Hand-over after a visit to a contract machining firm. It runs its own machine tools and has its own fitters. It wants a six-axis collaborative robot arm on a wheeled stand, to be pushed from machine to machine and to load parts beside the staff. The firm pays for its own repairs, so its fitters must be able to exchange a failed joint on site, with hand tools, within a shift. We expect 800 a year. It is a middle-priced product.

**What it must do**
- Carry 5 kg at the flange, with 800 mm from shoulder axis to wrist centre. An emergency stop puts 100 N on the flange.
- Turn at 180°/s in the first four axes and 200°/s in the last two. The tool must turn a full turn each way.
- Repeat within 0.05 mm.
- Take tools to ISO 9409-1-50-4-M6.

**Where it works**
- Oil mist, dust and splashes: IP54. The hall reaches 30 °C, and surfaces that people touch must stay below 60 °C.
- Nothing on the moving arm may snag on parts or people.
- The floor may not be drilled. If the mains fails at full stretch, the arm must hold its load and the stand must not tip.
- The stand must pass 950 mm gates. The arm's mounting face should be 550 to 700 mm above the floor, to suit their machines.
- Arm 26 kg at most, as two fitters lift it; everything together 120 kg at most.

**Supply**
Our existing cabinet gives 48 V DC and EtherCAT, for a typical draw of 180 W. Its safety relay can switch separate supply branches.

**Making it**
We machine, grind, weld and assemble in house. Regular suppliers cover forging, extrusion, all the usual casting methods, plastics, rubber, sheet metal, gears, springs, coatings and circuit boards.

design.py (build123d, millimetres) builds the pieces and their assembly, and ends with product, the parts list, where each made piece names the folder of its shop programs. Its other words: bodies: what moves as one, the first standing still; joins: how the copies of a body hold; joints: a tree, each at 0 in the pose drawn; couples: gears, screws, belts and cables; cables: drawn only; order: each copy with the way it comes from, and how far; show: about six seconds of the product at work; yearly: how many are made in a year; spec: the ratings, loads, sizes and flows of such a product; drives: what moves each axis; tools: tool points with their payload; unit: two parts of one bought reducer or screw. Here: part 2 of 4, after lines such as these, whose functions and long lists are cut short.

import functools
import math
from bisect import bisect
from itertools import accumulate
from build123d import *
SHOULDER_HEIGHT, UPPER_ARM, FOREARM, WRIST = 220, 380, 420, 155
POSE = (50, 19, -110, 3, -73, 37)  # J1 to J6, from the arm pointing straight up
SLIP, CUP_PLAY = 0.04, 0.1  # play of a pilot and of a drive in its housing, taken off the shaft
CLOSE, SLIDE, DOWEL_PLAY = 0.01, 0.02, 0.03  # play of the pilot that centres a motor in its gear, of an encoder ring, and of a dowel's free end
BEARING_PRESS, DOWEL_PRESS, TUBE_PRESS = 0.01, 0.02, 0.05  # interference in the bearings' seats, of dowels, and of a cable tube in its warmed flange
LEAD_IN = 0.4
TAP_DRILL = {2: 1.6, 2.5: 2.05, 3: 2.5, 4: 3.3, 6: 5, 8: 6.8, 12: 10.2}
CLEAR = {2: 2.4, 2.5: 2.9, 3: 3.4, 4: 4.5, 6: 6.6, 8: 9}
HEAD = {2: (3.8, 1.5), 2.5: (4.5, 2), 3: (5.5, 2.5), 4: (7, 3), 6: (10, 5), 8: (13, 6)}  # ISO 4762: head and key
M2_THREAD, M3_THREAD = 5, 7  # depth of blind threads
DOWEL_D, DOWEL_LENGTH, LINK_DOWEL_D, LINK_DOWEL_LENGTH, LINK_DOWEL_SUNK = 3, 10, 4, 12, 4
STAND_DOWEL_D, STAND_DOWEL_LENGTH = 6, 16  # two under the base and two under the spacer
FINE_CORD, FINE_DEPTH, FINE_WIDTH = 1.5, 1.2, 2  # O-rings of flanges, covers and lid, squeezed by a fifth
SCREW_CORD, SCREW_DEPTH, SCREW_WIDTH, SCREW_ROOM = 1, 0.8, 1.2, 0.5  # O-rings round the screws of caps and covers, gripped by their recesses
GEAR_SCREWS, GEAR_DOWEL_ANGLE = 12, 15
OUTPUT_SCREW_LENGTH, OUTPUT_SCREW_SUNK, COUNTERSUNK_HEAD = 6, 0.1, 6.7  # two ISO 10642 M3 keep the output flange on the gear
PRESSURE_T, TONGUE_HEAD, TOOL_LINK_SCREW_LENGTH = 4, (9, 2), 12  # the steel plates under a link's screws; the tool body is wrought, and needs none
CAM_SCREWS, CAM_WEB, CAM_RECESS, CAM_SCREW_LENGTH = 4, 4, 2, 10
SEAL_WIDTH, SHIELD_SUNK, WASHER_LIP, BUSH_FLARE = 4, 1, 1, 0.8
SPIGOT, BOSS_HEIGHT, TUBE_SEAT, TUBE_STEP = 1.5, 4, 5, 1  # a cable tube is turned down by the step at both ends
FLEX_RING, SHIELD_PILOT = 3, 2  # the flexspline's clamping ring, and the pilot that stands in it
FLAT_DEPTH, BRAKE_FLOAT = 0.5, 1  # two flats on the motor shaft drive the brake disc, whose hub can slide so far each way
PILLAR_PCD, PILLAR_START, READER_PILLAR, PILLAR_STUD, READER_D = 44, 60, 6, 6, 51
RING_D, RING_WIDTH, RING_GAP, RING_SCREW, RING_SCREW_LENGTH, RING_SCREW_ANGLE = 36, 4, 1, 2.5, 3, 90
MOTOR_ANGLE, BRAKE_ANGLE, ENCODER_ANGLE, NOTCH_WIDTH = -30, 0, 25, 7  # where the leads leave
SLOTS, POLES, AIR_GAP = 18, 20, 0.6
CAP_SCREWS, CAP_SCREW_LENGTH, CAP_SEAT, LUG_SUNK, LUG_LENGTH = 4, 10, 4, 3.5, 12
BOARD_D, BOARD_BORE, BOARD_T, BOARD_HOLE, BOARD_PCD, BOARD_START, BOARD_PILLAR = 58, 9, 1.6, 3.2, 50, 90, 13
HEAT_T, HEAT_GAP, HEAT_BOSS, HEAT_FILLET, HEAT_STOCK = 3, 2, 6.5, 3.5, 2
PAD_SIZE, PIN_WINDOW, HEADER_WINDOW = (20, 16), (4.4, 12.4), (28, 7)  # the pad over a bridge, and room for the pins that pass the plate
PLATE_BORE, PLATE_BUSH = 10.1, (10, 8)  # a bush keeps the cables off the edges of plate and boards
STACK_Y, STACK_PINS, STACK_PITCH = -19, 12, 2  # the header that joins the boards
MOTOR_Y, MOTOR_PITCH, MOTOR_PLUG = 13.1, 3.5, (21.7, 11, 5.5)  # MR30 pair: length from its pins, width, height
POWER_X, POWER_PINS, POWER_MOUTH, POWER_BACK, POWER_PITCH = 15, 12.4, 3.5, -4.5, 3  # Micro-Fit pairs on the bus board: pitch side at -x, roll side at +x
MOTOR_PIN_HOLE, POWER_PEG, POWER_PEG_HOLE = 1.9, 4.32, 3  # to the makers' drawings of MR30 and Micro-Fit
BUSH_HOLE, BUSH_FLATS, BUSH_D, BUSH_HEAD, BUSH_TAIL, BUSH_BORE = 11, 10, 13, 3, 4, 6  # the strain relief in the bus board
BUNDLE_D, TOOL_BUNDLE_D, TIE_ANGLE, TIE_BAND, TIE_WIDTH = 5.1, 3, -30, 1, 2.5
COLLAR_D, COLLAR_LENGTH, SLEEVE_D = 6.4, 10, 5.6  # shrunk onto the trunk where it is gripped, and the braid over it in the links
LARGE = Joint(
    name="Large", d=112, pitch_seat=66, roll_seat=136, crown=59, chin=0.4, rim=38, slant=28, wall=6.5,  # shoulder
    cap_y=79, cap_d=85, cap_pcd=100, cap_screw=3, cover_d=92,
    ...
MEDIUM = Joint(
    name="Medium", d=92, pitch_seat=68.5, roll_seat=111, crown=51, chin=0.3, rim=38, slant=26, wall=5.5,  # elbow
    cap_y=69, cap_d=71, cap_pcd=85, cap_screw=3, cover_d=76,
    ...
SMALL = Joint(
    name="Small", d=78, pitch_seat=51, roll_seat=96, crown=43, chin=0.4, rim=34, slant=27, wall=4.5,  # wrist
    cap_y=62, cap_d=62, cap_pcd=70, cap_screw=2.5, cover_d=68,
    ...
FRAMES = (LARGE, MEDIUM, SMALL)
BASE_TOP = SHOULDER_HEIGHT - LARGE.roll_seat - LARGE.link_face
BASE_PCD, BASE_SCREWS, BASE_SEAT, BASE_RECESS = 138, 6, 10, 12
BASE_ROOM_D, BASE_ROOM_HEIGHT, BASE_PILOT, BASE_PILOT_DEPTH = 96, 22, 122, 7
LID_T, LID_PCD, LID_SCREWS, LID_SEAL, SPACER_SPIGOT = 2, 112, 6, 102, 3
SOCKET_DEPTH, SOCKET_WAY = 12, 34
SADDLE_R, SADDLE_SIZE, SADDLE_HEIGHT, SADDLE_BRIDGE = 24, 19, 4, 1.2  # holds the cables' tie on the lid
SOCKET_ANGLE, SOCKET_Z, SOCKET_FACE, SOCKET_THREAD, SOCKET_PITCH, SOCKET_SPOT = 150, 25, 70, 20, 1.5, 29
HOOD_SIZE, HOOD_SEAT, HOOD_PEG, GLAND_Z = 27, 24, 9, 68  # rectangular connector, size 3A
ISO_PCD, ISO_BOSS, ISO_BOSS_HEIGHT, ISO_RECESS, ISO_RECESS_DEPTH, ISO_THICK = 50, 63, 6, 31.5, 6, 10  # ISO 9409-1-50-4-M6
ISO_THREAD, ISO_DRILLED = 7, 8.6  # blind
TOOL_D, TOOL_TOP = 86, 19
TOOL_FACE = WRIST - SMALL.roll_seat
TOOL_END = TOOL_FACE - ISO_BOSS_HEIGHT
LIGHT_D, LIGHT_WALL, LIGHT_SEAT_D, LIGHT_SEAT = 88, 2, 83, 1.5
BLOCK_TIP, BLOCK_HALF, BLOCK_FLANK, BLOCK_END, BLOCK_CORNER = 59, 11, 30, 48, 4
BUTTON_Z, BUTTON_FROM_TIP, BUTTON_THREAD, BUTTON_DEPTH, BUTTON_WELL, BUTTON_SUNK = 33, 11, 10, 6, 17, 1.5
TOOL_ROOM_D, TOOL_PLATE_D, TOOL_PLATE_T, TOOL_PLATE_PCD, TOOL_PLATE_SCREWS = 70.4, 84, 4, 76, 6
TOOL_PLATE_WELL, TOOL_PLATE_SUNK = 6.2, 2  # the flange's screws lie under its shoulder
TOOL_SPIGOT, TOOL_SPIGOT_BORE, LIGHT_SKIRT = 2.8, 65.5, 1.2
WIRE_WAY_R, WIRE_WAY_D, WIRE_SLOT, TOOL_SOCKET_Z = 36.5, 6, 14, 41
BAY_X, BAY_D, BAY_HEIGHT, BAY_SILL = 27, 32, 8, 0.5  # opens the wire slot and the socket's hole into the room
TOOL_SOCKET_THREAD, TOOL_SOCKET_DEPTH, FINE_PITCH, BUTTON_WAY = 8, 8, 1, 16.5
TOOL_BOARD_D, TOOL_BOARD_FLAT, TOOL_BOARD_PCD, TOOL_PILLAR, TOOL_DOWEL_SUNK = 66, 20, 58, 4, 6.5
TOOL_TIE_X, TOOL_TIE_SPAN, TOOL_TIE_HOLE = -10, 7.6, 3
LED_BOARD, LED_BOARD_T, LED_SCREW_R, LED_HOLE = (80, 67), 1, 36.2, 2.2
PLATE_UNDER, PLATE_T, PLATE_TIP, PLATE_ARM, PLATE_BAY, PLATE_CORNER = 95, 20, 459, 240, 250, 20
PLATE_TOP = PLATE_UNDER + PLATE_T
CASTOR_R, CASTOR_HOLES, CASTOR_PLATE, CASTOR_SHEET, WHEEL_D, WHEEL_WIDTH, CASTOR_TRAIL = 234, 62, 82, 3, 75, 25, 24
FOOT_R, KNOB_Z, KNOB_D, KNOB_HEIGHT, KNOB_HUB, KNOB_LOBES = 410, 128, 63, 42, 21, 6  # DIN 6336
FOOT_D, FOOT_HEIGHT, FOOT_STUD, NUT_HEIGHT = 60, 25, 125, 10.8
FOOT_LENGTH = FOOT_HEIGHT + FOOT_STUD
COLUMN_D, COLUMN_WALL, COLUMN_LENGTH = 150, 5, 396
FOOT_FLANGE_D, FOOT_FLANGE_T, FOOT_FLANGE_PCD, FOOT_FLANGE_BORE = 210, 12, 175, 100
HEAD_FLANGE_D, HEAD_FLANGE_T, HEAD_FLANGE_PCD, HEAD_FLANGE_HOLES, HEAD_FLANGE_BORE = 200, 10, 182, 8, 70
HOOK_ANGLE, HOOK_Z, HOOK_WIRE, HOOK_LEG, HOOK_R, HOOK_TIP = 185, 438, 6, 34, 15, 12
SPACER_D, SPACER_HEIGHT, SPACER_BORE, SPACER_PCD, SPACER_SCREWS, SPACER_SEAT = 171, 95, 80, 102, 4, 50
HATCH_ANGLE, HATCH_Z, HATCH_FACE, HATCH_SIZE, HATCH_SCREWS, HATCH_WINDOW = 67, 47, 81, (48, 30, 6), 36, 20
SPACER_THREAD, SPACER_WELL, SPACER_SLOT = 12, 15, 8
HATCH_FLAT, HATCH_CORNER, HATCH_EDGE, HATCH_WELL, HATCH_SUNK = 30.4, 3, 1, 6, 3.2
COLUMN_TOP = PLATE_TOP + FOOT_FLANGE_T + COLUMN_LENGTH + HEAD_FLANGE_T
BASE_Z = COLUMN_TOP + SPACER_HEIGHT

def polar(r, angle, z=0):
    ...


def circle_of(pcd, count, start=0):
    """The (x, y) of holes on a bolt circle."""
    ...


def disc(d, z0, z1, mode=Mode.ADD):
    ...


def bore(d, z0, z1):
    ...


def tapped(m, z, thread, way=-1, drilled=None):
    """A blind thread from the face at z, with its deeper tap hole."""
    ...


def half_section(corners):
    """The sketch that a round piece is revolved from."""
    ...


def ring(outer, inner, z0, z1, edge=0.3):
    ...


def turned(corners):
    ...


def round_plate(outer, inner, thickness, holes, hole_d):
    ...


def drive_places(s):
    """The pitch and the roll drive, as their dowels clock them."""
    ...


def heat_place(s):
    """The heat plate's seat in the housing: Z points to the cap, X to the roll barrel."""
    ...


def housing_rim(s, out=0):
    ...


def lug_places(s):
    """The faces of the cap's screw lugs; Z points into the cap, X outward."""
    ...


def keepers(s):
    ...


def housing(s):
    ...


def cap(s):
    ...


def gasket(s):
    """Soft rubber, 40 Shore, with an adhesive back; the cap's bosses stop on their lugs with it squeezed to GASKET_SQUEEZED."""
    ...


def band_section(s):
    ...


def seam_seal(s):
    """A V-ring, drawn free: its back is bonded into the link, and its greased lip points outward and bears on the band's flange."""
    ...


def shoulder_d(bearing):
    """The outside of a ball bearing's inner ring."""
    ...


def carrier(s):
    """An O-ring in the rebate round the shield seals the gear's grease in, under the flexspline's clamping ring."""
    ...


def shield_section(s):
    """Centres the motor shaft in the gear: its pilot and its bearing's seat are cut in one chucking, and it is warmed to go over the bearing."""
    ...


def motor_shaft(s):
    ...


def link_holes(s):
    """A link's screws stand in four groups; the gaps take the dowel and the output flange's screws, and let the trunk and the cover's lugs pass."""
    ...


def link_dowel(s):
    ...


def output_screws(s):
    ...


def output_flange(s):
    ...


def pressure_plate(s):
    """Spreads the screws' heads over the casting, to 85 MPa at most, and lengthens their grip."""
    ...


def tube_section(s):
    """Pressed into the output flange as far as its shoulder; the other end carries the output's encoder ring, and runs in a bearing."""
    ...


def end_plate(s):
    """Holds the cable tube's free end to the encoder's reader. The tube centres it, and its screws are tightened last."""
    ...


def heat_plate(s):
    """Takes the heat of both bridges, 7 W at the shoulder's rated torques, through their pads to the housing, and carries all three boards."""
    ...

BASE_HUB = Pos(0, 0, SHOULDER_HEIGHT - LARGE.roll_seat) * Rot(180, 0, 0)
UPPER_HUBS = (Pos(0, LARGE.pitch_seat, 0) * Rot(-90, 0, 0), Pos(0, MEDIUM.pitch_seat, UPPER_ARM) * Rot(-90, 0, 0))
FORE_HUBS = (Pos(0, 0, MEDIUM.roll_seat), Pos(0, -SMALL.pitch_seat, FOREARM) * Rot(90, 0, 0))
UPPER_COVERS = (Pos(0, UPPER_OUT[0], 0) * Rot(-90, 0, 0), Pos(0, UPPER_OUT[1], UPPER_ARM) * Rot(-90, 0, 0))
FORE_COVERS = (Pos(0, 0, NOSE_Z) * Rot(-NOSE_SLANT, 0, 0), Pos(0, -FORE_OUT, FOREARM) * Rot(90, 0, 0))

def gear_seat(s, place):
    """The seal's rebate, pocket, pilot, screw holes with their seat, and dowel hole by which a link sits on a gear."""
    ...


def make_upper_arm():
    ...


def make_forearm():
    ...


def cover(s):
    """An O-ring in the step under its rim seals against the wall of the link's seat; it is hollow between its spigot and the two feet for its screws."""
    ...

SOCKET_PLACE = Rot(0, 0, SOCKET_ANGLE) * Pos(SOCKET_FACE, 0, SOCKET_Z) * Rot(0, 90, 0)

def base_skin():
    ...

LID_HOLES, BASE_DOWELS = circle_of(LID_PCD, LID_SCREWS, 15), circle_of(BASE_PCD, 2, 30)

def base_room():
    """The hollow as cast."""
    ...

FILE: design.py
def make_base():
    groove = LID_SEAL + 2 * FINE_WIDTH
    with BuildPart() as base:
        add(base_skin())
        add(base_room(), mode=Mode.SUBTRACT)
        revolve(half_section([(0, -1), (BASE_PILOT + 3, -1), (BASE_PILOT, 0.5), (BASE_PILOT, BASE_PILOT_DEPTH), (0, BASE_PILOT_DEPTH)]), Axis.Z, mode=Mode.SUBTRACT)
        revolve(half_section([(d, BASE_PILOT_DEPTH + z) for d, z in ((LID_SEAL, -1), (LID_SEAL, FINE_DEPTH), (groove, FINE_DEPTH), (groove, -1))]), Axis.Z, mode=Mode.SUBTRACT)
        with Locations(*LID_HOLES):
            tapped(3, BASE_PILOT_DEPTH, M3_THREAD, 1)
        gear_seat(LARGE, BASE_HUB)
        with Locations(*circle_of(BASE_PCD, BASE_SCREWS)):
            bore(CLEAR[6], -1, BASE_SEAT)
        with Locations(*BASE_DOWELS):
            bore(STAND_DOWEL_D + DOWEL_PLAY, -1, STAND_DOWEL_LENGTH / 2 + 1)
        with BuildSketch(Plane.XY.offset(BASE_SEAT)):
            with PolarLocations(BASE_PCD / 2 + 10, BASE_SCREWS):
                SlotCenterToCenter(20, BASE_RECESS)
        extrude(amount=BASE_TOP, mode=Mode.SUBTRACT)
        with Locations(SOCKET_PLACE):
            bore(SOCKET_SPOT, 0, 12)
            bore(SOCKET_THREAD, 0, -SOCKET_DEPTH)
            bore(SOCKET_THREAD - SOCKET_PITCH, 0, -SOCKET_WAY)
    return base.part


def make_base_lid():
    """Shuts the base from below."""
    return round_plate(BASE_PILOT - 0.6, 0, LID_T, LID_HOLES, CLEAR[3])


# ---- Tool end

BLOCK_ROOT = BLOCK_HALF + (BLOCK_TIP - 30) * math.tan(math.radians(BLOCK_FLANK))
BUTTON_PLACES = [Pos(BLOCK_TIP, side * BLOCK_HALF, BUTTON_Z) * Rot(0, 0, side * (90 - BLOCK_FLANK)) * Pos(-BUTTON_SUNK, side * BUTTON_FROM_TIP, 0) * Rot(0, 90, 0) for side in (1, -1)]
TOOL_SOCKET_PLACE = Pos(BLOCK_TIP, 0, TOOL_SOCKET_Z) * Rot(0, 90, 0)
TOOL_PLATE_Z = TOOL_END - TOOL_PLATE_T
TOOL_BOARD_Z = SMALL.web_back + TOOL_PILLAR
BAY_FLOOR, TOOL_DOWEL = SMALL.web_back + BAY_SILL, (-TOOL_PLATE_PCD / 2, 0)


def tool_outline():
    """The round body with its side block."""
    with BuildSketch() as plan:
        Circle(TOOL_D / 2)
        Polygon((30, -BLOCK_ROOT), (BLOCK_TIP, -BLOCK_HALF), (BLOCK_TIP, BLOCK_HALF), (30, BLOCK_ROOT), align=None)
        fillet(plan.vertices().filter_by(lambda v: v.X > BLOCK_TIP - 1), BLOCK_CORNER)
        fillet(plan.vertices().filter_by(lambda v: 0 < v.X < TOOL_D / 2), 12)
    return plan.sketch


def make_tool_body():
    s = SMALL
    with BuildPart() as body:
        extrude(Plane.XY.offset(TOOL_TOP) * tool_outline(), BLOCK_END - TOOL_TOP)
        disc(TOOL_D, BLOCK_END, TOOL_END)
        disc(LIGHT_SEAT_D - 0.1, TOOL_TOP - LIGHT_SEAT, TOOL_TOP)
        bore(LED_BOARD[0] + 1, TOOL_TOP - LIGHT_SEAT, TOOL_TOP)
        gear_seat(s, Pos())
        bore(TOOL_ROOM_D, s.web_back, TOOL_END)
        bore(TOOL_PLATE_D, TOOL_PLATE_Z, TOOL_END)
        with Locations((0, 0, TOOL_PLATE_Z)):
            Cone(TOOL_ROOM_D / 2 - LEAD_IN, TOOL_ROOM_D / 2 + LEAD_IN, 2 * LEAD_IN, align=(Align.CENTER, Align.CENTER, Align.MAX), mode=Mode.SUBTRACT)
        with Locations(*circle_of(TOOL_PLATE_PCD, TOOL_PLATE_SCREWS, 30)):
            tapped(3, TOOL_PLATE_Z, M3_THREAD)
        with Locations(*TOOL_PILLARS):
            bore(3, s.web_front, s.web_back)
        with Locations(*LED_SCREWS):
            tapped(2, TOOL_TOP, M2_THREAD, 1)
        with Locations(TOOL_DOWEL):
            bore(DOWEL_D - DOWEL_PRESS, TOOL_PLATE_Z, TOOL_PLATE_Z - TOOL_DOWEL_SUNK - 1)
        with Locations((BAY_X, 0)):
            bore(BAY_D, BAY_FLOOR, BAY_FLOOR + BAY_HEIGHT)
        with BuildSketch(Plane.XY.offset(TOOL_TOP)):  # open at both ends until the LED board goes on, so that the buttons' leads can be led through
            with Locations((WIRE_WAY_R, 0)):
                SlotOverall(WIRE_SLOT, WIRE_WAY_D, rotation=90)
        extrude(amount=BAY_FLOOR + 1 - TOOL_TOP, mode=Mode.SUBTRACT)
        with Locations(*BUTTON_PLACES):
            bore(BUTTON_WELL, BUTTON_SUNK + 1, 0)
            bore(BUTTON_THREAD, 1, -BUTTON_DEPTH - 1)
            bore(BUTTON_THREAD - FINE_PITCH, 0, -BUTTON_DEPTH - 3)
            bore(WIRE_WAY_D, 0, -BUTTON_WAY)
        with Locations(TOOL_SOCKET_PLACE):
            bore(TOOL_SOCKET_THREAD, 1, -TOOL_SOCKET_DEPTH - 2)
            bore(TOOL_SOCKET_THREAD - FINE_PITCH, 0, TOOL_ROOM_D / 2 - BLOCK_TIP - 1)
    return body.part


TOOL_SEAL, TOOL_SPIGOT_Z, TOOL_GROOVE_Z = TOOL_ROOM_D - 2 * FINE_DEPTH, TOOL_PLATE_Z - TOOL_SPIGOT, TOOL_PLATE_Z - FINE_WIDTH
TOOL_FLANGE_SECTION = [(0, TOOL_FACE - ISO_THICK), (TOOL_SPIGOT_BORE, TOOL_FACE - ISO_THICK), (TOOL_SPIGOT_BORE, TOOL_SPIGOT_Z, 0.2), (TOOL_ROOM_D - 0.2, TOOL_SPIGOT_Z, 0.2),
                       (TOOL_ROOM_D - 0.2, TOOL_GROOVE_Z), (TOOL_SEAL, TOOL_GROOVE_Z), (TOOL_SEAL, TOOL_PLATE_Z), (TOOL_PLATE_D - SLIP, TOOL_PLATE_Z, 0.5), (TOOL_PLATE_D - SLIP, TOOL_END, 0.2),
                       (ISO_BOSS - SLIP / 2, TOOL_END), (ISO_BOSS - SLIP / 2, TOOL_FACE, 0.6), (ISO_RECESS, TOOL_FACE, 0.5), (ISO_RECESS, TOOL_FACE - ISO_RECESS_DEPTH), (0, TOOL_FACE - ISO_RECESS_DEPTH)]


def make_tool_flange():
    """ISO 9409-1-50-4-M6: boss 63 h8 and 6 high on a free shoulder, recess 31.5 H7, four M6 and a 6 H7 dowel hole on 50."""
    with BuildPart() as flange:
        revolve(half_section(TOOL_FLANGE_SECTION), Axis.Z)
        with Locations(*circle_of(ISO_PCD, 4, 45)):
            bore(6, TOOL_FACE, TOOL_FACE - ISO_THREAD)
            bore(TAP_DRILL[6], TOOL_FACE, TOOL_FACE - ISO_DRILLED)
        with Locations((ISO_PCD / 2, 0)):
            bore(6, TOOL_FACE, TOOL_FACE - ISO_THREAD)
        with Locations(*circle_of(TOOL_PLATE_PCD, TOOL_PLATE_SCREWS, 30)):
            bore(CLEAR[3], TOOL_PLATE_Z, TOOL_END)
            bore(TOOL_PLATE_WELL, TOOL_END - TOOL_PLATE_SUNK, TOOL_END)
        with Locations(TOOL_DOWEL):  # clocks the flange to the tool body
            bore(DOWEL_D + DOWEL_PLAY, TOOL_PLATE_Z, TOOL_END)
    return flange.part


LIGHT_FLOOR, LIGHT_SKIRT_D = SMALL.link_face + LIGHT_WALL, SMALL.pocket_d + 2 * LIGHT_SKIRT
LIGHT_STEP_D, LIGHT_STEP = SMALL.seam_d + 2 * LIGHT_SKIRT, SMALL.seam_floor + LIGHT_SKIRT  # over the seam's seal
LIGHT_SECTION = [(SMALL.pocket_d, SMALL.seam_floor), (SMALL.seam_d, SMALL.seam_floor), (SMALL.seam_d + 0.1, SMALL.link_face), (LIGHT_D - 0.2, SMALL.link_face, 1.2), (LIGHT_D, TOOL_TOP),
                 (LIGHT_SEAT_D, TOOL_TOP, 0.3), (LIGHT_SEAT_D - 0.1, LIGHT_FLOOR), (LIGHT_STEP_D + 0.1, LIGHT_FLOOR), (LIGHT_STEP_D, LIGHT_STEP),
                 (LIGHT_SKIRT_D + 0.1, LIGHT_STEP), (LIGHT_SKIRT_D, TOOL_TOP), (SMALL.pocket_d + 0.1, TOOL_TOP), (SMALL.pocket_d, LIGHT_STEP)]


def make_light_ring():
    """A channel over the LED board, bonded to the tool body with silicone along both its edges."""
    return turned(LIGHT_SECTION)


# ---- Circuit boards, bare

PILLARS, TOOL_PILLARS, LED_SCREWS = circle_of(PILLAR_PCD, 3, PILLAR_START), circle_of(TOOL_BOARD_PCD, 3, 60), circle_of(2 * LED_SCREW_R, 2, 90)
BOARD_HOLES, TOOL_TIE_HOLES = circle_of(BOARD_PCD, 3, BOARD_START), [(TOOL_TIE_X, side * TOOL_TIE_SPAN / 2) for side in (1, -1)]
STACK_PIN_1 = (-(STACK_PINS - 1) * STACK_PITCH / 2, STACK_Y - STACK_PITCH / 2)
MOTOR_PINS, POWER_PEGS = [(0, MOTOR_Y + k * MOTOR_PITCH) for k in (-1, 0, 1)], [(side * POWER_X, POWER_PINS - POWER_PEG) for side in (1, -1)]


def make_drive_board():
    with BuildPart() as board:
        add(round_plate(BOARD_D, BOARD_BORE, BOARD_T, BOARD_HOLES, BOARD_HOLE))
        with Locations(*MOTOR_PINS):
            bore(MOTOR_PIN_HOLE, 0, BOARD_T)
    return board.part


def bush_outline():
    """Two flats keep the strain relief from turning."""
    with BuildSketch() as hole:
        Circle(BUSH_HOLE / 2)
        Rectangle(BUSH_FLATS, BUSH_HOLE + 1, mode=Mode.INTERSECT)
    return hole.sketch


def bus_board():
    with BuildPart() as board:
        add(round_plate(BOARD_D, 0, BOARD_T, BOARD_HOLES, BOARD_HOLE))
        extrude(bush_outline(), BOARD_T, mode=Mode.SUBTRACT)
        with Locations(*POWER_PEGS):
            bore(POWER_PEG_HOLE, 0, BOARD_T)
    return board.part


def make_shoulder_bus_board():
    return bus_board()


def make_bus_board():
    return bus_board()


def make_tool_board():
    """The leads of socket, buttons and light ring rise past its flat side, and the trunk through its middle."""
    with BuildPart() as board:
        add(round_plate(TOOL_BOARD_D, BOARD_BORE, BOARD_T, TOOL_PILLARS, BOARD_HOLE))
        split(bisect_by=Plane.YZ.offset(TOOL_BOARD_FLAT), keep=Keep.BOTTOM)
        with Locations(*TOOL_TIE_HOLES):
            bore(TOOL_TIE_HOLE, 0, BOARD_T)
    return board.part


def make_led_board():
    return round_plate(*LED_BOARD, LED_BOARD_T, LED_SCREWS, LED_HOLE)


# ---- Stand

def plate_outline():
    """Four arms, with a round bay between each two."""
    with BuildSketch() as plan:
        Rectangle(2 * PLATE_TIP, 2 * PLATE_TIP)
        far = PLATE_ARM / 2 + PLATE_TIP
        with GridLocations(2 * far, 2 * far, 2, 2):
            RectangleRounded(2 * PLATE_TIP, 2 * PLATE_TIP, PLATE_BAY, mode=Mode.SUBTRACT)
        fillet(plan.vertices().filter_by(lambda v: max(abs(v.X), abs(v.Y)) > PLATE_TIP - 1), PLATE_CORNER)
    return plan.sketch


CASTOR_PLACES = [Rot(0, 0, 90 * k) * Pos(CASTOR_R, 0, 0) for k in range(4)]
CASTOR_CORNERS = [(u * CASTOR_HOLES / 2, v * CASTOR_HOLES / 2) for u in (1, -1) for v in (1, -1)]
PLATE_THREADS = {6: [tuple((place * Pos(*corner)).position)[:2] for place in CASTOR_PLACES for corner in CASTOR_CORNERS],
                 8: circle_of(FOOT_FLANGE_PCD, 6), 12: circle_of(2 * FOOT_R, 4)}


def make_floor_plate():
    with BuildPart() as plate:
        extrude(plate_outline(), PLATE_T)
        for m, spots in PLATE_THREADS.items():
            with Locations(*spots):
                bore(m, 0, PLATE_T)
    return plate.part


def make_foot_flange():
    with BuildPart() as flange:
        disc(FOOT_FLANGE_D, 0, FOOT_FLANGE_T)
        bore(FOOT_FLANGE_BORE, 0, FOOT_FLANGE_T)
        with Locations(*circle_of(FOOT_FLANGE_PCD, 6)):
            bore(CLEAR[8], 0, FOOT_FLANGE_T)
    return flange.part


HEAD_THREADS = {6: circle_of(HEAD_FLANGE_PCD, HEAD_FLANGE_HOLES), 8: circle_of(SPACER_PCD, SPACER_SCREWS, HATCH_ANGLE + 45)}  # the M6 are for other arms
HEAD_DOWELS = circle_of(SPACER_PCD, 2, HATCH_ANGLE)


def make_head_flange():
    """Faced, tapped and reamed after it is welded to the column."""
    with BuildPart() as flange:
        disc(HEAD_FLANGE_D, 0, HEAD_FLANGE_T)
        bore(HEAD_FLANGE_BORE, 0, HEAD_FLANGE_T)
        for m, spots in HEAD_THREADS.items():
            with Locations(*spots):
                bore(m, 0, HEAD_FLANGE_T)
        with Locations(*HEAD_DOWELS):
            bore(STAND_DOWEL_D - DOWEL_PRESS, 0, HEAD_FLANGE_T)
    return flange.part


def make_column():
    with BuildPart() as tube:
        disc(COLUMN_D, 0, COLUMN_LENGTH)
        bore(COLUMN_D - 2 * COLUMN_WALL, 0, COLUMN_LENGTH)
    return tube.part


def make_hook():
    with BuildPart() as hook:
        with BuildLine(Plane.XZ) as path:
            Line((0, 0), (0, -HOOK_LEG))
            CenterArc((HOOK_R, -HOOK_LEG), HOOK_R, 180, 180)
            Line((2 * HOOK_R, -HOOK_LEG), (2 * HOOK_R, HOOK_TIP - HOOK_LEG))
        with BuildSketch():
            Circle(HOOK_WIRE / 2)
        sweep(path=path.line)
    return hook.part


SPACER_SECTION = [(SPACER_BORE, 0, 1), (SPACER_D, 0, 1), (SPACER_D, SPACER_HEIGHT, 1), (BASE_PILOT - 0.1, SPACER_HEIGHT),
                  (BASE_PILOT - 0.1, SPACER_HEIGHT + SPACER_SPIGOT, 0.8), (SPACER_BORE, SPACER_HEIGHT + SPACER_SPIGOT, 1)]
HATCH_PLACES = [Rot(0, 0, 90 * k) * Location(Plane.YZ.offset(HATCH_FACE)) * Pos(0, HATCH_Z) for k in range(4)]
SPACER_THREADS, SPACER_HOLES = circle_of(BASE_PCD, BASE_SCREWS, -HATCH_ANGLE), circle_of(SPACER_PCD, SPACER_SCREWS, 45)
SPACER_DOWELS, SPACER_SOCKETS = ([tuple(Vector(spot).rotate(Axis.Z, -HATCH_ANGLE))[:2] for spot in spots] for spots in (BASE_DOWELS, HEAD_DOWELS))


def spacer_slot():
    with BuildSketch() as slot:
        with Locations(SPACER_SOCKETS[1]):
            SlotOverall(SPACER_SLOT, STAND_DOWEL_D + DOWEL_PLAY)
    return slot.sketch


def make_spacer():
    with BuildPart() as spacer:
        revolve(half_section(SPACER_SECTION), Axis.Z)
        with Locations(*SPACER_THREADS):
            tapped(6, SPACER_HEIGHT, SPACER_THREAD)
        with Locations(*SPACER_HOLES):
            bore(CLEAR[8], 0, SPACER_SEAT)
            bore(SPACER_WELL, SPACER_SEAT, SPACER_HEIGHT + SPACER_SPIGOT)
        with Locations(*SPACER_DOWELS):
            bore(STAND_DOWEL_D - DOWEL_PRESS, SPACER_HEIGHT, SPACER_HEIGHT - STAND_DOWEL_LENGTH / 2 - 1)
        with Locations(SPACER_SOCKETS[0]):  # a hole and a slot for the column's dowels
            bore(STAND_DOWEL_D + DOWEL_PLAY, 0, STAND_DOWEL_LENGTH / 2 + 1)
        extrude(spacer_slot(), STAND_DOWEL_LENGTH / 2 + 1, mode=Mode.SUBTRACT)
        with Locations(*HATCH_PLACES):  # cable outlets behind the hatches
            Box(SPACER_D, HATCH_FLAT, 10, align=(Align.CENTER, Align.CENTER, Align.MIN), mode=Mode.SUBTRACT)
            bore(HATCH_WINDOW, 0, SPACER_BORE / 2 - HATCH_FACE - 3)
            with Locations(*circle_of(HATCH_SCREWS, 2)):
                tapped(3, 0, M3_THREAD)
    return spacer.part


def make_hatch():
    with BuildPart() as hatch:
        with BuildSketch():
            RectangleRounded(*HATCH_SIZE[:2], HATCH_CORNER)
        extrude(amount=HATCH_SIZE[2])
        chamfer(hatch.faces().sort_by(Axis.Z)[-1].edges(), HATCH_EDGE)
        with Locations((0, 0, HATCH_SIZE[2])):
            with Locations(*circle_of(HATCH_SCREWS, 2)):
                CounterBoreHole(CLEAR[3] / 2, HATCH_WELL / 2, HATCH_SUNK)
    return hatch.part


# ---- The pieces that come in three frames

def make_large_housing():
    return housing(LARGE)


def make_medium_housing():
    return housing(MEDIUM)


def make_small_housing():
    return housing(SMALL)


def make_large_cap():
    return cap(LARGE)


def make_medium_cap():
    return cap(MEDIUM)


def make_small_cap():
    return cap(SMALL)


def make_large_gasket():
    return gasket(LARGE)


def make_medium_gasket():
    return gasket(MEDIUM)


def make_small_gasket():
    return gasket(SMALL)


def make_large_cover():
    return cover(LARGE)


def make_medium_cover():
    return cover(MEDIUM)


def make_small_cover():
    return cover(SMALL)


def make_large_band():
    return turned(band_section(LARGE))


def make_medium_band():
    return turned(band_section(MEDIUM))


def make_small_band():
    return turned(band_section(SMALL))


def make_large_seam_seal():
    return seam_seal(LARGE)


def make_medium_seam_seal():
    return seam_seal(MEDIUM)


def make_small_seam_seal():
    return seam_seal(SMALL)


def make_large_pressure_plate():
    return pressure_plate(LARGE)


def make_medium_pressure_plate():
    return pressure_plate(MEDIUM)


def make_small_pressure_plate():
    return pressure_plate(SMALL)


def make_large_carrier():
    return carrier(LARGE)


def make_medium_carrier():
    return carrier(MEDIUM)


def make_small_carrier():
    return carrier(SMALL)


def make_large_shield():
    return turned(shield_section(LARGE))


def make_medium_shield():
    return turned(shield_section(MEDIUM))


def make_small_shield():
    return turned(shield_section(SMALL))


def make_large_motor_shaft():
    return motor_shaft(LARGE)


def make_medium_motor_shaft():
    return motor_shaft(MEDIUM)


def make_small_motor_shaft():
    return motor_shaft(SMALL)


def make_large_output_flange():
    return output_flange(LARGE)


def make_medium_output_flange():
    return output_flange(MEDIUM)


def make_small_output_flange():
    return output_flange(SMALL)


def make_large_cable_tube():
    return turned(tube_section(LARGE))


def make_medium_cable_tube():
    return turned(tube_section(MEDIUM))


def make_small_cable_tube():
    return turned(tube_section(SMALL))


def make_large_end_plate():
    return end_plate(LARGE)


def make_medium_end_plate():
    return end_plate(MEDIUM)


def make_small_end_plate():
    return end_plate(SMALL)


def make_large_heat_plate():
    return heat_plate(LARGE)


def make_medium_heat_plate():
    return heat_plate(MEDIUM)


def make_small_heat_plate():
    return heat_plate(SMALL)


# ---- Bought parts of the drives

def flange_holes(s, z0, z1):
    with Locations(*circle_of(s.pcd, GEAR_SCREWS)):
        bore(CLEAR[s.screw], z0, z1)
    with Locations(polar(s.pcd / 2, GEAR_DOWEL_ANGLE)):
        bore(DOWEL_D + 0.05, z0, z1)


def make_flexspline(s):
    """The hat: a clamping ring, a diaphragm and the thin toothed sleeve."""
    z, top, sleeve = s.carrier_t, s.carrier_t + FLEX_RING, s.teeth_d - 1
    with BuildPart() as hat:
        revolve(half_section([(s.ring_bore, z, 0.2), (s.flange_d - 0.4, z), (s.flange_d - 0.4, top), (s.teeth_d, top),
                              (s.teeth_d, s.cam_top), (sleeve, s.cam_top), (sleeve, top - 0.5), (s.ring_bore, top - 0.5)]), Axis.Z)
        flange_holes(s, z, top)
        with Locations(*keepers(s)):
            bore(2, z, top)
    return hat.part


def roller_track(s, d, gap=0):
    """The crossed rollers' vee on a ring of diameter d."""
    mid = s.carrier_t + 10
    return [(d, mid - 2 - gap), (d + 4 + 2 * gap, mid), (d, mid + 2 + gap)]


def make_roller_ring(s):
    """The outer ring of the gear's crossed roller bearing; its own lip seal is left out"""
    z, top, inner = s.carrier_t + FLEX_RING, s.disc_under - 5, s.spline_d + 0.4
    with BuildPart() as outer:
        revolve(half_section([(inner, z), *roller_track(s, inner, 0.1), (inner, top), (s.body_d, top, 0.8), (s.body_d, s.carrier_t + s.gear_t),
                              (s.flange_d - 0.4, s.carrier_t + s.gear_t, 0.3), (s.flange_d - 0.4, z)]), Axis.Z)
        flange_holes(s, z, s.carrier_t + s.gear_t)
        with Locations(*keepers(s)):
            bore(CLEAR[2], z, s.carrier_t + s.gear_t)
    return outer.part

def make_circular_spline(s):
    """With the bearing's inner ring, its rollers and the output face."""
    z, teeth, free = s.carrier_t + FLEX_RING + 1, s.teeth_d + 0.2, s.teeth_d + 2
    with BuildPart() as spline:
        revolve(half_section([(free, z), (s.spline_d, z), *roller_track(s, s.spline_d), (s.spline_d, s.out, 0.5), (s.hub_seal[1], s.out, LEAD_IN),
                              (s.hub_seal[1], s.disc_under), (teeth, s.disc_under), (teeth, s.cam_under), (free, s.cam_under)]), Axis.Z)
        with Locations(*link_holes(s)):
            bore(s.link_screw, s.out, s.disc_under + 0.6)
        with Locations(*output_screws(s)):
            bore(3, s.out, s.disc_under + 0.6)
        with Locations(link_dowel(s)):
            bore(LINK_DOWEL_D - DOWEL_PRESS, s.out, s.out - LINK_DOWEL_SUNK)
    return spline.part


def make_wave_generator(s):
    """The oval cam with its flexible bearing, and a hub for the seal; its screws draw it onto the shaft without play. Drawn round"""
    cam, hub, web_top = s.teeth_d - 1.2, s.hub_seal[0], s.shaft_top + CAM_WEB
    with BuildPart() as generator:
        revolve(half_section([(s.front[0] + BEARING_PRESS, s.cam_under, LEAD_IN), (cam, s.cam_under, 0.5), (cam, s.cam_top, 0.5), (hub, s.cam_top),
                              (hub, s.disc_under + SEAL_WIDTH, 0.4), (hub - 3, s.disc_under + SEAL_WIDTH), (hub - 3, web_top), (s.shaft_bore, web_top),
                              (s.shaft_bore, s.shaft_top), (s.front[0] + BEARING_PRESS, s.shaft_top)]), Axis.Z)
        with Locations(*circle_of(s.cam_pcd, CAM_SCREWS, 45)):
            bore(CLEAR[s.cam_screw], s.shaft_top, web_top)
    return generator.part


def make_stator(s):
    with BuildPart() as stack:
        revolve(half_section(ring(s.stator, s.stator_bore, s.stack_under, s.stack_top)), Axis.Z)
        with Locations((0, 0, s.stack_top - s.stack / 2)):
            with PolarLocations(s.stator_bore / 2, SLOTS):
                Box(2.4, 1.2, s.stack, mode=Mode.SUBTRACT)
    return stack.part


def make_windings(s):
    outer, inner = s.stator - 2 * s.stator_rim, s.stator_bore + 2.6
    with BuildPart() as coils:
        for root, way in ((s.stack_top, 1), (s.stack_under, -1)):
            end = root + way * s.coil
            revolve(half_section([(inner, root), (outer, root), (outer, end, 1.2), (inner, end, 1.2)]), Axis.Z)
            with Locations((0, 0, end)):
                with PolarLocations((outer + inner) / 4, SLOTS):
                    Box(outer - inner, 1, s.coil * 1.5, mode=Mode.SUBTRACT)
    return coils.part


def make_rotor(s):
    outer = s.stator_bore - 2 * AIR_GAP
    with BuildPart() as rotor:
        revolve(half_section(ring(outer, s.rotor_bore, s.stack_under - 2, s.stack_top + 2)), Axis.Z)
        with Locations((0, 0, s.stack_top - s.stack / 2)):
            with PolarLocations(outer / 2, POLES):
                Box((outer - s.rotor_bore) / 2, 0.5, s.stack + 4, mode=Mode.SUBTRACT)
    return rotor.part


def make_inner_ring(bearing):
    return turned(ring(shoulder_d(bearing), bearing[0], 0, bearing[2]))


def make_outer_ring(bearing):
    return turned(ring(bearing[1], shoulder_d(bearing) + 0.4, 0, bearing[2]))


def make_wave_washer(s):
    """Three waves, at its working height: about half its free one."""
    outer, inner, sheet, high, _ = s.washer
    wave = lambda d: Edge.make_spline([polar(d / 2, a, s.washer_z + (high - sheet) * math.cos(math.radians(1.5 * a)) ** 2) for a in range(0, 360, 10)], periodic=True)
    with BuildPart() as washer:
        extrude(Face.make_surface_from_curves(wave(inner), wave(outer)), sheet, dir=(0, 0, 1))
    return washer.part


def make_lip_seal(shaft, outer):
    return turned([(outer, 0, 0.4), (outer, SEAL_WIDTH), (outer - 2, SEAL_WIDTH), (outer - 2, 1), (shaft + 2.6, 1), (shaft + 2, 3.4), (shaft, 3), (shaft + 1, 0)])


def make_cable_bush(s):
    """Lines the whole tube; it comes flared for the flange's mouth, and its far end is flared in place with a hot cone."""
    d, top = s.tube[1], s.web_front + BOSS_HEIGHT
    return turned([(d - 1, s.tube_under), (d, s.tube_under - 0.5), (d + 2 * BUSH_FLARE, s.tube_under - 0.5), (d + 2 * BUSH_FLARE, s.tube_under), (d, s.tube_under),
                   (d, top - 1.5), (d + 3, top), (d + 2.3, top + 0.4), (d - 1, top - 1.3)])


@functools.cache
def make_o_ring(inner, cord):
    with BuildPart() as seal:
        Torus((inner + cord) / 2, cord / 2)
    return seal.part


def make_plate_bush():
    """Shut in between the two drive boards."""
    return turned(ring(*PLATE_BUSH, -HEAT_GAP, HEAT_T + HEAT_GAP))


def make_strain_relief():
    """In two halves, which squeeze the trunk's collar as they are pressed into the bus board."""
    with BuildPart() as bush:
        extrude(bush_outline(), BOARD_T)
        revolve(half_section([(0, BOARD_T), (BUSH_D, BOARD_T), (BUSH_D, BOARD_T + BUSH_HEAD, 0.8), (0, BOARD_T + BUSH_HEAD)]), Axis.Z)
        revolve(half_section([(0, 0), (BUSH_HOLE, 0), (BUSH_HOLE - 2, -BUSH_TAIL), (0, -BUSH_TAIL)]), Axis.Z)
        bore(BUSH_BORE, -BUSH_TAIL, BOARD_T + BUSH_HEAD)
    return bush.part


def make_trunk_collar():
    """Shrunk onto the eight leads, it makes one round cable of them; the hot melt that fills the room between them is left out"""
    return turned(ring(COLLAR_D, BUNDLE_D, 0, COLLAR_LENGTH, 0.1))


def make_cable_tie(long, wide, corner):
    """Drawn tight round a section long x wide."""
    with BuildPart() as tie:
        with BuildSketch():
            RectangleRounded(long + 2 * TIE_BAND, wide + 2 * TIE_BAND, corner + TIE_BAND)
            RectangleRounded(long, wide, corner, mode=Mode.SUBTRACT)
        extrude(amount=TIE_WIDTH / 2, both=True)
        with Locations((0, wide / 2 + 1.9, 0)):
            Box(4.6, 3.6, 4.4)
            Box(2.4, 3.6, TIE_WIDTH + 0.2, align=(Align.CENTER, Align.MIN, Align.CENTER), mode=Mode.SUBTRACT)
    return tie.part


def make_saddle():
    with BuildPart() as saddle:
        Box(SADDLE_SIZE, SADDLE_SIZE, SADDLE_HEIGHT - SADDLE_BRIDGE - TIE_BAND - 0.3, align=(Align.CENTER, Align.CENTER, Align.MIN))
        Box(8, BUNDLE_D - 1, SADDLE_HEIGHT, align=(Align.CENTER, Align.CENTER, Align.MIN))
        with Locations((0, 0, SADDLE_HEIGHT - SADDLE_BRIDGE)):
            Box(TIE_WIDTH + 1, BUNDLE_D, TIE_BAND + 0.3, align=(Align.CENTER, Align.CENTER, Align.MAX), mode=Mode.SUBTRACT)
    return saddle.part


def make_brake(s):
    """End plate, armature and magnet round the disc."""
    inner, slot, top = s.rear[0] + 6, s.brake_pcd - 5, s.floor_under
    with BuildPart() as magnet:
        revolve(half_section([(inner, top), (s.brake_d, top, 0.4), (s.brake_d, s.brake_under, 0.4), (inner, s.brake_under),
                              (inner, top - 4.2), (slot, top - 4.2), (slot, top - 1.8), (inner, top - 1.8)]), Axis.Z)
        with Locations(*circle_of(s.brake_pcd, 3)):
            bore(CLEAR[3], top, s.brake_under)
        with Locations(*PILLARS):
            bore(3, s.brake_under, s.brake_under + PILLAR_STUD + 1)
    return magnet.part


def make_brake_disc(s):
    with BuildPart() as rotor:
        disc(s.rear[0] + 5, s.floor_under - BRAKE_FLOAT, s.shaft_under + RING_WIDTH + BRAKE_FLOAT)
        disc(s.brake_pcd - 6, s.floor_under - 2, s.floor_under - 4)
        with BuildSketch(Plane.XY.offset(s.floor_under)):
            Circle(s.rear[0] / 2)
            Rectangle(s.rear[0] + 1, s.rear[0] - 2 * FLAT_DEPTH + 0.06, mode=Mode.INTERSECT)
        extrude(amount=s.shaft_under - s.floor_under, mode=Mode.SUBTRACT)
    return rotor.part


def make_encoder_reader(s):
    """One board that reads the motor's ring on one side and the output's on the other."""
    with BuildPart() as reader:
        disc(READER_D, s.reader_under, s.reader_top)
        bore(s.tube[0] + 2, s.reader_under, s.reader_top)
        with Locations(*PILLARS):
            bore(BOARD_HOLE, s.reader_under, s.reader_top)
        with Locations((-RING_D / 2 + 2.5, 0, s.reader_top - BOARD_T / 2)):
            Box(4, 6, BOARD_T + 0.8)
        with Locations(Rot(0, 0, ENCODER_ANGLE) * Pos(PILLAR_PCD / 2, 0, s.reader_under - 1.5)):
            Box(4, 9, 3)
    return reader.part


def encoder_rings(s):
    """Bore and height of the motor's ring and of the output's; each lies against a shoulder."""
    return (s.ring_seat, s.shaft_under), (s.tail[0], s.tube_shoulder - RING_WIDTH)


def ring_screw_place(z, r=0):
    return Rot(0, 0, RING_SCREW_ANGLE) * Pos(r, 0, z + RING_WIDTH / 2) * Rot(0, 90, 0)


def make_encoder_ring(inner, z):
    with BuildPart() as hub:
        revolve(half_section(ring(RING_D, inner, z, z + RING_WIDTH, 0.1)), Axis.Z)
        with Locations(ring_screw_place(z)):
            bore(RING_SCREW, 0, RING_D)
    return hub.part


def make_header(high):
    with BuildPart() as header:
        with Locations((0, STACK_Y, 0)):
            Box(STACK_PINS * STACK_PITCH, 2 * STACK_PITCH, high, align=(Align.CENTER, Align.CENTER, Align.MIN))
    return header.part


def make_thermal_pad():
    """Soft enough to close round the bridge's transistors, which stand half as high."""
    with BuildPart() as pad:
        with BuildSketch():
            with Locations((0, MOTOR_Y)):
                RectangleRounded(*PAD_SIZE, 1)
        extrude(amount=-HEAT_GAP)
    return pad.part


def make_motor_connector():
    """The socket with its plug in"""
    long, wide, high = MOTOR_PLUG
    with BuildPart() as pair:
        with BuildSketch(Plane.YZ.offset(-1.5)):
            with Locations((MOTOR_Y, BOARD_T + high / 2)):
                RectangleRounded(wide, high, 1.5)
        extrude(amount=long + 1.5)
    return pair.part


def make_power_connector():
    """The socket with its latched plug in"""
    with BuildPart() as pair:
        for wide, y0, y1, z0, z1 in ((12.6, POWER_MOUTH, POWER_PINS + POWER_PITCH + 0.5, 0, 7.4), (9.8, POWER_BACK, POWER_MOUTH, 0.3, 7.1), (3.4, POWER_BACK + 1, POWER_MOUTH + 4, 7.1, 10.8)):
            with Locations((0, (y0 + y1) / 2, BOARD_T + (z0 + z1) / 2)):
                Box(wide, y1 - y0, z1 - z0)
    return pair.part


# ---- Fasteners and other bought parts

def key_socket(af, top, depth):
    extrude(Plane.XY.offset(top) * Face(Wire.make_polygon([polar(af / math.sqrt(3), 60 * k) for k in range(6)])), depth, dir=(0, 0, -1), mode=Mode.SUBTRACT)


def hexagon(af, z0, z1):
    extrude(Plane.XY.offset(z0) * Face(Wire.make_polygon([polar(af / math.sqrt(3), 60 * k) for k in range(6)])), z1 - z0, dir=(0, 0, 1))


@functools.cache
def make_cap_screw(m, length):
    """ISO 4762."""
    head, key = HEAD[m]
    with BuildPart() as screw:
        revolve(half_section([(0, -length), (m, -length, 0.12 * m), (m, 0), (head, 0), (head, m, 0.1 * m), (0, m)]), Axis.Z)
        key_socket(key, m, 0.55 * m)
    return screw.part


@functools.cache
def make_button_screw(length):
    """ISO 7380, M3."""
    with BuildPart() as screw:
        revolve(half_section([(0, -length), (3, -length, 0.36), (3, 0), (5.7, 0), (5.7, 0.3), (4.6, 1.1), (2.6, 1.65), (0, 1.65)]), Axis.Z)
        key_socket(2, 1.65, 1.1)
    return screw.part


@functools.cache
def make_countersunk_screw(length):
    """ISO 10642, M3."""
    with BuildPart() as screw:
        revolve(half_section([(0, -length), (3, -length, 0.3), (3, (3 - COUNTERSUNK_HEAD) / 2), (COUNTERSUNK_HEAD, 0), (0, 0)]), Axis.Z)
        key_socket(2, 0, 1.3)
    return screw.part


@functools.cache
def make_set_screw():
    """ISO 4026."""
    with BuildPart() as screw:
        revolve(half_section([(0, -RING_SCREW_LENGTH), (RING_SCREW, -RING_SCREW_LENGTH, 0.3), (RING_SCREW, 0), (0, 0)]), Axis.Z)
        key_socket(1.3, 0, 1.2)
    return screw.part


def make_dowel(d, length=DOWEL_LENGTH):
    return turned([(0, 0), (d, 0, 0.1 * d), (d, length, 0.1 * d), (0, length)])


def make_pillar(length, stud=PILLAR_STUD):
    """Without a stud it is tapped through."""
    with BuildPart() as pillar:
        hexagon(5.5, 0, length)
        if stud:
            disc(3, -stud, 0)
        bore(3, length, 0.8 * bool(stud))
    return pillar.part


def square(size, corner, z):
    with BuildSketch(Plane.XY.offset(z)) as plan:
        RectangleRounded(size, size, corner)
    return plan.sketch


def make_base_socket():
    """A square housing on a threaded neck; its lever draws the hood down by the hood's two pegs."""
    with BuildPart() as socket:
        disc(SOCKET_THREAD, -9, 9)
        hexagon(24, 0, 5)
        extrude(square(HOOD_SIZE, 3, 9), HOOD_SEAT - 9)
        extrude(square(HOOD_SIZE - 4, 2, HOOD_SEAT), 6)
        with BuildSketch(Plane.XY.offset(HOOD_SEAT - 8)):
            RectangleRounded(HOOD_SIZE + 6, HOOD_SIZE + 2.4, 3)
            with Locations((4, 0)):
                Rectangle(HOOD_SIZE + 11, HOOD_SIZE, mode=Mode.SUBTRACT)
            split(bisect_by=Plane.YZ.offset(5), keep=Keep.BOTTOM)
        extrude(amount=HOOD_PEG + 12)
        with Locations(Pos(0, 0, HOOD_SEAT + HOOD_PEG) * Rot(90, 0, 0)):
            Cylinder(2, HOOD_SIZE + 4, mode=Mode.SUBTRACT)
    return socket.part


def make_base_plug():
    """A square hood that tapers to its cable gland."""
    with BuildPart() as plug:
        extrude(square(HOOD_SIZE - 0.2, 3, HOOD_SEAT), 16)
        loft([square(HOOD_SIZE - 0.2, 3, HOOD_SEAT + 16), square(HOOD_SIZE - 5, 6, GLAND_Z)])
        extrude(square(HOOD_SIZE - 4, 2, HOOD_SEAT), 6, mode=Mode.SUBTRACT)
        with Locations(*(Pos(0, side * HOOD_SIZE / 2, HOOD_SEAT + HOOD_PEG) * Rot(90, 0, 0) for side in (1, -1))):
            Cylinder(2, 3.6)
        revolve(half_section([(0, GLAND_Z), (20, GLAND_Z), (20, GLAND_Z + 12), (15, GLAND_Z + 16), (9, GLAND_Z + 16), (9, GLAND_Z + 2), (0, GLAND_Z + 2)]), Axis.Z)
        hexagon(22, GLAND_Z, GLAND_Z + 3)
        hexagon(22, GLAND_Z + 6, GLAND_Z + 12)
        bore(9, GLAND_Z + 2, GLAND_Z + 16)
    return plug.part


def make_button():
    return turned([(0, -BUTTON_DEPTH), (BUTTON_THREAD, -BUTTON_DEPTH), (BUTTON_THREAD, 0), (13, 0), (13, 1, 0.3), (11, 1), (11, 3.2, 1), (0, 3.2)])


def make_tool_socket():
    with BuildPart() as socket:
        disc(TOOL_SOCKET_THREAD, -TOOL_SOCKET_DEPTH, 0)
        hexagon(10, 0, 2)
        bore(6, 2, -5)
    return socket.part


def make_castor_plate():
    with BuildPart() as plate:
        with BuildSketch(Plane.XY.offset(PLATE_UNDER)):
            RectangleRounded(CASTOR_PLATE, CASTOR_PLATE, 8)
            with Locations(*CASTOR_CORNERS):
                Circle(CLEAR[6] / 2, mode=Mode.SUBTRACT)
        extrude(amount=-CASTOR_SHEET)
        disc(58, PLATE_UNDER - CASTOR_SHEET, PLATE_UNDER - 9)
        disc(12, PLATE_UNDER - 9, PLATE_UNDER - 16)
    return plate.part


def make_castor_fork():
    with BuildPart() as fork:
        disc(58, PLATE_UNDER - 9.1, PLATE_UNDER - 16)
        bore(12.1, PLATE_UNDER - 9, PLATE_UNDER - 16)
        for side in (1, -1):
            with BuildSketch(Plane.XZ.offset(side * (WHEEL_WIDTH / 2 + 1))):
                Polygon((22, PLATE_UNDER - 15), (-22, PLATE_UNDER - 15), (-CASTOR_TRAIL - 11, WHEEL_D / 2 - 8), (-CASTOR_TRAIL + 9, WHEEL_D / 2 - 8), align=None)
            extrude(amount=CASTOR_SHEET, dir=(0, -side, 0))
        with Locations(Pos(-CASTOR_TRAIL, 0, WHEEL_D / 2) * Rot(90, 0, 0)):
            Cylinder(4, WHEEL_WIDTH + 14)
    return fork.part


def make_castor_wheel():
    return turned([(8.2, -WHEEL_WIDTH / 2), (WHEEL_D, -WHEEL_WIDTH / 2, 3), (WHEEL_D, WHEEL_WIDTH / 2, 3), (8.2, WHEEL_WIDTH / 2)])


def make_levelling_foot():
    with BuildPart() as foot:
        revolve(half_section([(0, 0), (FOOT_D, 0), (FOOT_D, 5), (24, 16), (12, FOOT_HEIGHT - 7), (12, FOOT_LENGTH, 1), (0, FOOT_LENGTH)]), Axis.Z)
        hexagon(17, FOOT_HEIGHT - 7, FOOT_HEIGHT)
    return foot.part


def make_lock_nut():
    """ISO 4032, M12."""
    with BuildPart() as nut:
        hexagon(18, 0, NUT_HEIGHT)
        revolve(half_section([(0, 0), (21, 0, 1.3), (21, NUT_HEIGHT, 1.3), (0, NUT_HEIGHT)]), Axis.Z, mode=Mode.INTERSECT)
        bore(12, 0, NUT_HEIGHT)
    return nut.part


def make_star_knob():
    hub, top = KNOB_HUB, KNOB_HEIGHT
    with BuildPart() as knob:
        with BuildSketch(Plane.XY.offset(hub)):
            Circle(KNOB_D / 2)
            with PolarLocations(KNOB_D / 2 + 8, KNOB_LOBES, 30):
                Circle(15, mode=Mode.SUBTRACT)
            fillet(vertices(), 3.5)
        extrude(amount=top - hub)
        revolve(half_section([(0, hub), (24, hub), (KNOB_D + 1, hub + 8), (KNOB_D + 1, top - 6), (KNOB_D - 12, top - 2), (20, top), (0, top)]), Axis.Z, mode=Mode.INTERSECT)
        revolve(half_section([(0, 0), (20, 0, 1), (24, hub), (0, hub)]), Axis.Z)
        bore(12, 0, FOOT_LENGTH - KNOB_Z)
    return knob.part


# ---- Where things stand

SPACER, BASE = Pos(0, 0, COLUMN_TOP) * Rot(0, 0, HATCH_ANGLE), Pos(0, 0, BASE_Z)
SHOULDER = BASE * Rot(0, 0, POSE[0]) * Pos(0, 0, SHOULDER_HEIGHT)
UPPER = SHOULDER * Rot(0, POSE[1], 0)
ELBOW = UPPER * Pos(0, 0, UPPER_ARM) * Rot(0, POSE[2], 0)
FORE = ELBOW * Rot(0, 0, POSE[3])
HAND = FORE * Pos(0, 0, FOREARM) * Rot(0, POSE[4], 0)
TOOL = HAND * Pos(0, 0, SMALL.roll_seat) * Rot(0, 0, POSE[5])
LED_PLACE = Pos(0, 0, TOOL_TOP) * Rot(180, 0, 0)
MODULES = {LARGE: SHOULDER, MEDIUM: ELBOW * Rot(0, 180, 0), SMALL: HAND * Rot(180, 0, 0)}
CASES = {s: [MODULES[s] * place for place in drive_places(s)[::-1 if s is LARGE else 1]] for s in FRAMES}
OUTPUTS = {LARGE: [BASE * BASE_HUB, UPPER * UPPER_HUBS[0]], MEDIUM: [UPPER * UPPER_HUBS[1], FORE * FORE_HUBS[0]], SMALL: [FORE * FORE_HUBS[1], TOOL]}
COVERS = {LARGE: [UPPER * UPPER_COVERS[0]], MEDIUM: [UPPER * UPPER_COVERS[1]], SMALL: [FORE * place for place in FORE_COVERS]}
DRIVES = [(s, k) for s in FRAMES for k in range(2)]  # J1 to J6
CAST_HUBS = {s: OUTPUTS[s][:1 if s is SMALL else 2] for s in FRAMES}
BEAM_SIDES = {1: -1, 2: 1, 3: -1, 4: -1}  # J2 to J5: toward which end of a hub's Y the trunk leaves it
TONGUES = [(s, OUTPUTS[s][k] * Rot(0, 0, 90 * side)) for j, side in BEAM_SIDES.items() for s, k in [DRIVES[j]]]


HEAT = {s: MODULES[s] * heat_place(s) for s in FRAMES}
BACK_TO_BACK = HEAT_T + 2 * HEAT_GAP
BOARDS = {s: [HEAT[s] * Pos(0, 0, -HEAT_GAP) * Rot(0, 180, 0), *(HEAT[s] * Pos(0, 0, HEAT_T + HEAT_GAP + k * (BOARD_T + BOARD_PILLAR)) for k in range(2))] for s in FRAMES}  # pitch drive's, roll drive's, bus
DRIVE_BOARDS = [place for s in FRAMES for place in BOARDS[s][:2]]
LID_TOP = BASE * Pos(0, 0, BASE_PILOT_DEPTH) * Rot(0, 0, SOCKET_ANGLE)
PILLAR_CORNERS = 6.4


def bundle_r(d):
    """Where a roll axis' cables pass the boards' rims."""
    return (BOARD_D + d) / 2 + 0.3


def pillar_tie(frames, d):
    """Round a roll axis' cables and the pillar beside them."""
    inner, outer = (BOARD_PCD - PILLAR_CORNERS) / 2, bundle_r(d) + d / 2
    place = Rot(0, 0, TIE_ANGLE) * Pos((inner + outer) / 2, 0, BOARD_T + BOARD_PILLAR / 2) * Rot(180, 0, 0)
    return copies(make_cable_tie(outer - inner, PILLAR_CORNERS, 2.5), [BOARDS[s][1] for s in frames], place)


def upright_tie(frame, x, under, high, wide):
    """Round cables that run along X, and what they lie on."""
    return frame * Pos(x, 0, under + high / 2) * Rot(90, 90, 0) * make_cable_tie(wide, high, 0.3)


def copies(piece, frames, *places):
    return [frame * place * piece for frame in frames for place in places or [Pos()]]


def screws(spots, z, way=1):
    """Places at z, with the head toward way."""
    return [Pos(x, y, z) * Rot(90 - 90 * way, 0, 0) for x, y in spots]


def gear_screws(s):
    return copies(make_cap_screw(s.screw, s.screw_length), CASES[s], *screws(circle_of(s.pcd, GEAR_SCREWS), s.carrier_t + s.gear_t))


def cam_screws(s):
    return copies(make_cap_screw(s.cam_screw, CAM_SCREW_LENGTH), CASES[s], *screws(circle_of(s.cam_pcd, CAM_SCREWS, 45), s.shaft_top + CAM_WEB))


def brake_screws(s):
    return copies(make_cap_screw(3, s.brake_screw_length), CASES[s], *screws(circle_of(s.brake_pcd, 3), s.brake_under, -1))


def link_screws(s):
    return copies(make_cap_screw(s.link_screw, s.link_screw_length), CAST_HUBS[s], *screws(link_holes(s), s.web_back + PRESSURE_T))


def pressure_places(s):
    return [hub * Pos(0, 0, s.web_back) * Rot(0, 0, turn) for hub in CAST_HUBS[s] for turn in (0, 180)]


if __name__ == "__main__":
    assembly = Compound(children=[
        Pos(0, 0, PLATE_UNDER) * make_floor_plate(),  # Floor plate-1
        *copies(make_castor_plate(), CASTOR_PLACES),  # Castor plate
        *copies(make_castor_fork(), CASTOR_PLACES),  # Castor fork
        *copies(make_castor_wheel(), CASTOR_PLACES, Pos(-CASTOR_TRAIL, 0, WHEEL_D / 2) * Rot(90, 0, 0)),  # Castor wheel
        *copies(make_cap_screw(6, 20), CASTOR_PLACES, *screws(CASTOR_CORNERS, PLATE_UNDER - CASTOR_SHEET, -1)),  # Castor screw
        *copies(make_levelling_foot(), screws(PLATE_THREADS[12], 0)),  # Levelling foot
        *copies(make_lock_nut(), screws(PLATE_THREADS[12], PLATE_UNDER - NUT_HEIGHT)),  # Lock nut
        *copies(make_star_knob(), screws(PLATE_THREADS[12], KNOB_Z)),  # Star knob
        Pos(0, 0, PLATE_TOP) * make_foot_flange(),  # Foot flange-1
        Pos(0, 0, PLATE_TOP + FOOT_FLANGE_T) * make_column(),  # Column-1
        Pos(0, 0, COLUMN_TOP - HEAD_FLANGE_T) * make_head_flange(),  # Head flange-1
        Rot(0, 0, HOOK_ANGLE) * Pos((COLUMN_D + HOOK_WIRE) / 2, 0, HOOK_Z) * make_hook(),  # Hook-1
        *copies(make_cap_screw(8, 30), screws(PLATE_THREADS[8][1::2], PLATE_TOP + FOOT_FLANGE_T)),  # Column screw
        SPACER * make_spacer(),  # Spacer-1
        *copies(make_cap_screw(8, 60), [SPACER], *screws(SPACER_HOLES, SPACER_SEAT)),  # Spacer screw
        *copies(make_dowel(STAND_DOWEL_D, STAND_DOWEL_LENGTH), [*screws(HEAD_DOWELS, COLUMN_TOP), *screws(BASE_DOWELS, BASE_Z)], Pos(0, 0, -STAND_DOWEL_LENGTH / 2)),  # Stand dowel
        *copies(make_hatch(), [SPACER], *HATCH_PLACES),  # Hatch
        *copies(make_cap_screw(3, 8), [SPACER * place for place in HATCH_PLACES], *screws(circle_of(HATCH_SCREWS, 2), HATCH_SIZE[2] - HATCH_SUNK)),  # Hatch screw
        BASE * make_base(),  # Base-1
        *copies(make_cap_screw(6, 20), [BASE], *screws(circle_of(BASE_PCD, BASE_SCREWS), BASE_SEAT)),  # Base screw
        BASE * Pos(0, 0, BASE_PILOT_DEPTH - LID_T) * make_base_lid(),  # Base lid-1
        BASE * Pos(0, 0, BASE_PILOT_DEPTH + FINE_DEPTH / 2) * make_o_ring(LID_SEAL, FINE_CORD),  # Lid seal-1
        *copies(make_button_screw(8), [BASE], *screws(LID_HOLES, BASE_PILOT_DEPTH - LID_T, -1)),  # Lid screw
        LID_TOP * Pos(SADDLE_R, 0, 0) * make_saddle(),  # Saddle-1
        upright_tie(LID_TOP, SADDLE_R, SADDLE_HEIGHT - SADDLE_BRIDGE, SADDLE_BRIDGE + BUNDLE_D, BUNDLE_D),  # Base tie-1
        BASE * SOCKET_PLACE * make_base_socket(),  # Base socket-1
        BASE * SOCKET_PLACE * make_base_plug(),  # Base plug-1
        UPPER * make_upper_arm(),  # Upper arm-1
        FORE * make_forearm(),  # Forearm-1

        MODULES[LARGE] * make_large_housing(),  # Large housing-1
        MODULES[LARGE] * Location(housing_rim(LARGE)) * make_large_gasket(),  # Large gasket-1
        MODULES[LARGE] * make_large_cap(),  # Large cap-1
        HEAT[LARGE] * make_large_heat_plate(),  # Large heat plate-1
        *copies(make_cap_screw(LARGE.cap_screw, CAP_SCREW_LENGTH), [MODULES[LARGE] * place for place in lug_places(LARGE)], Pos(0, 0, CAP_SEAT)),  # Large cap screw
        *copies(make_o_ring(LARGE.cap_screw + SCREW_ROOM, SCREW_CORD), [MODULES[LARGE] * place for place in lug_places(LARGE)], Pos(0, 0, SCREW_DEPTH / 2)),  # Large cap screw seal
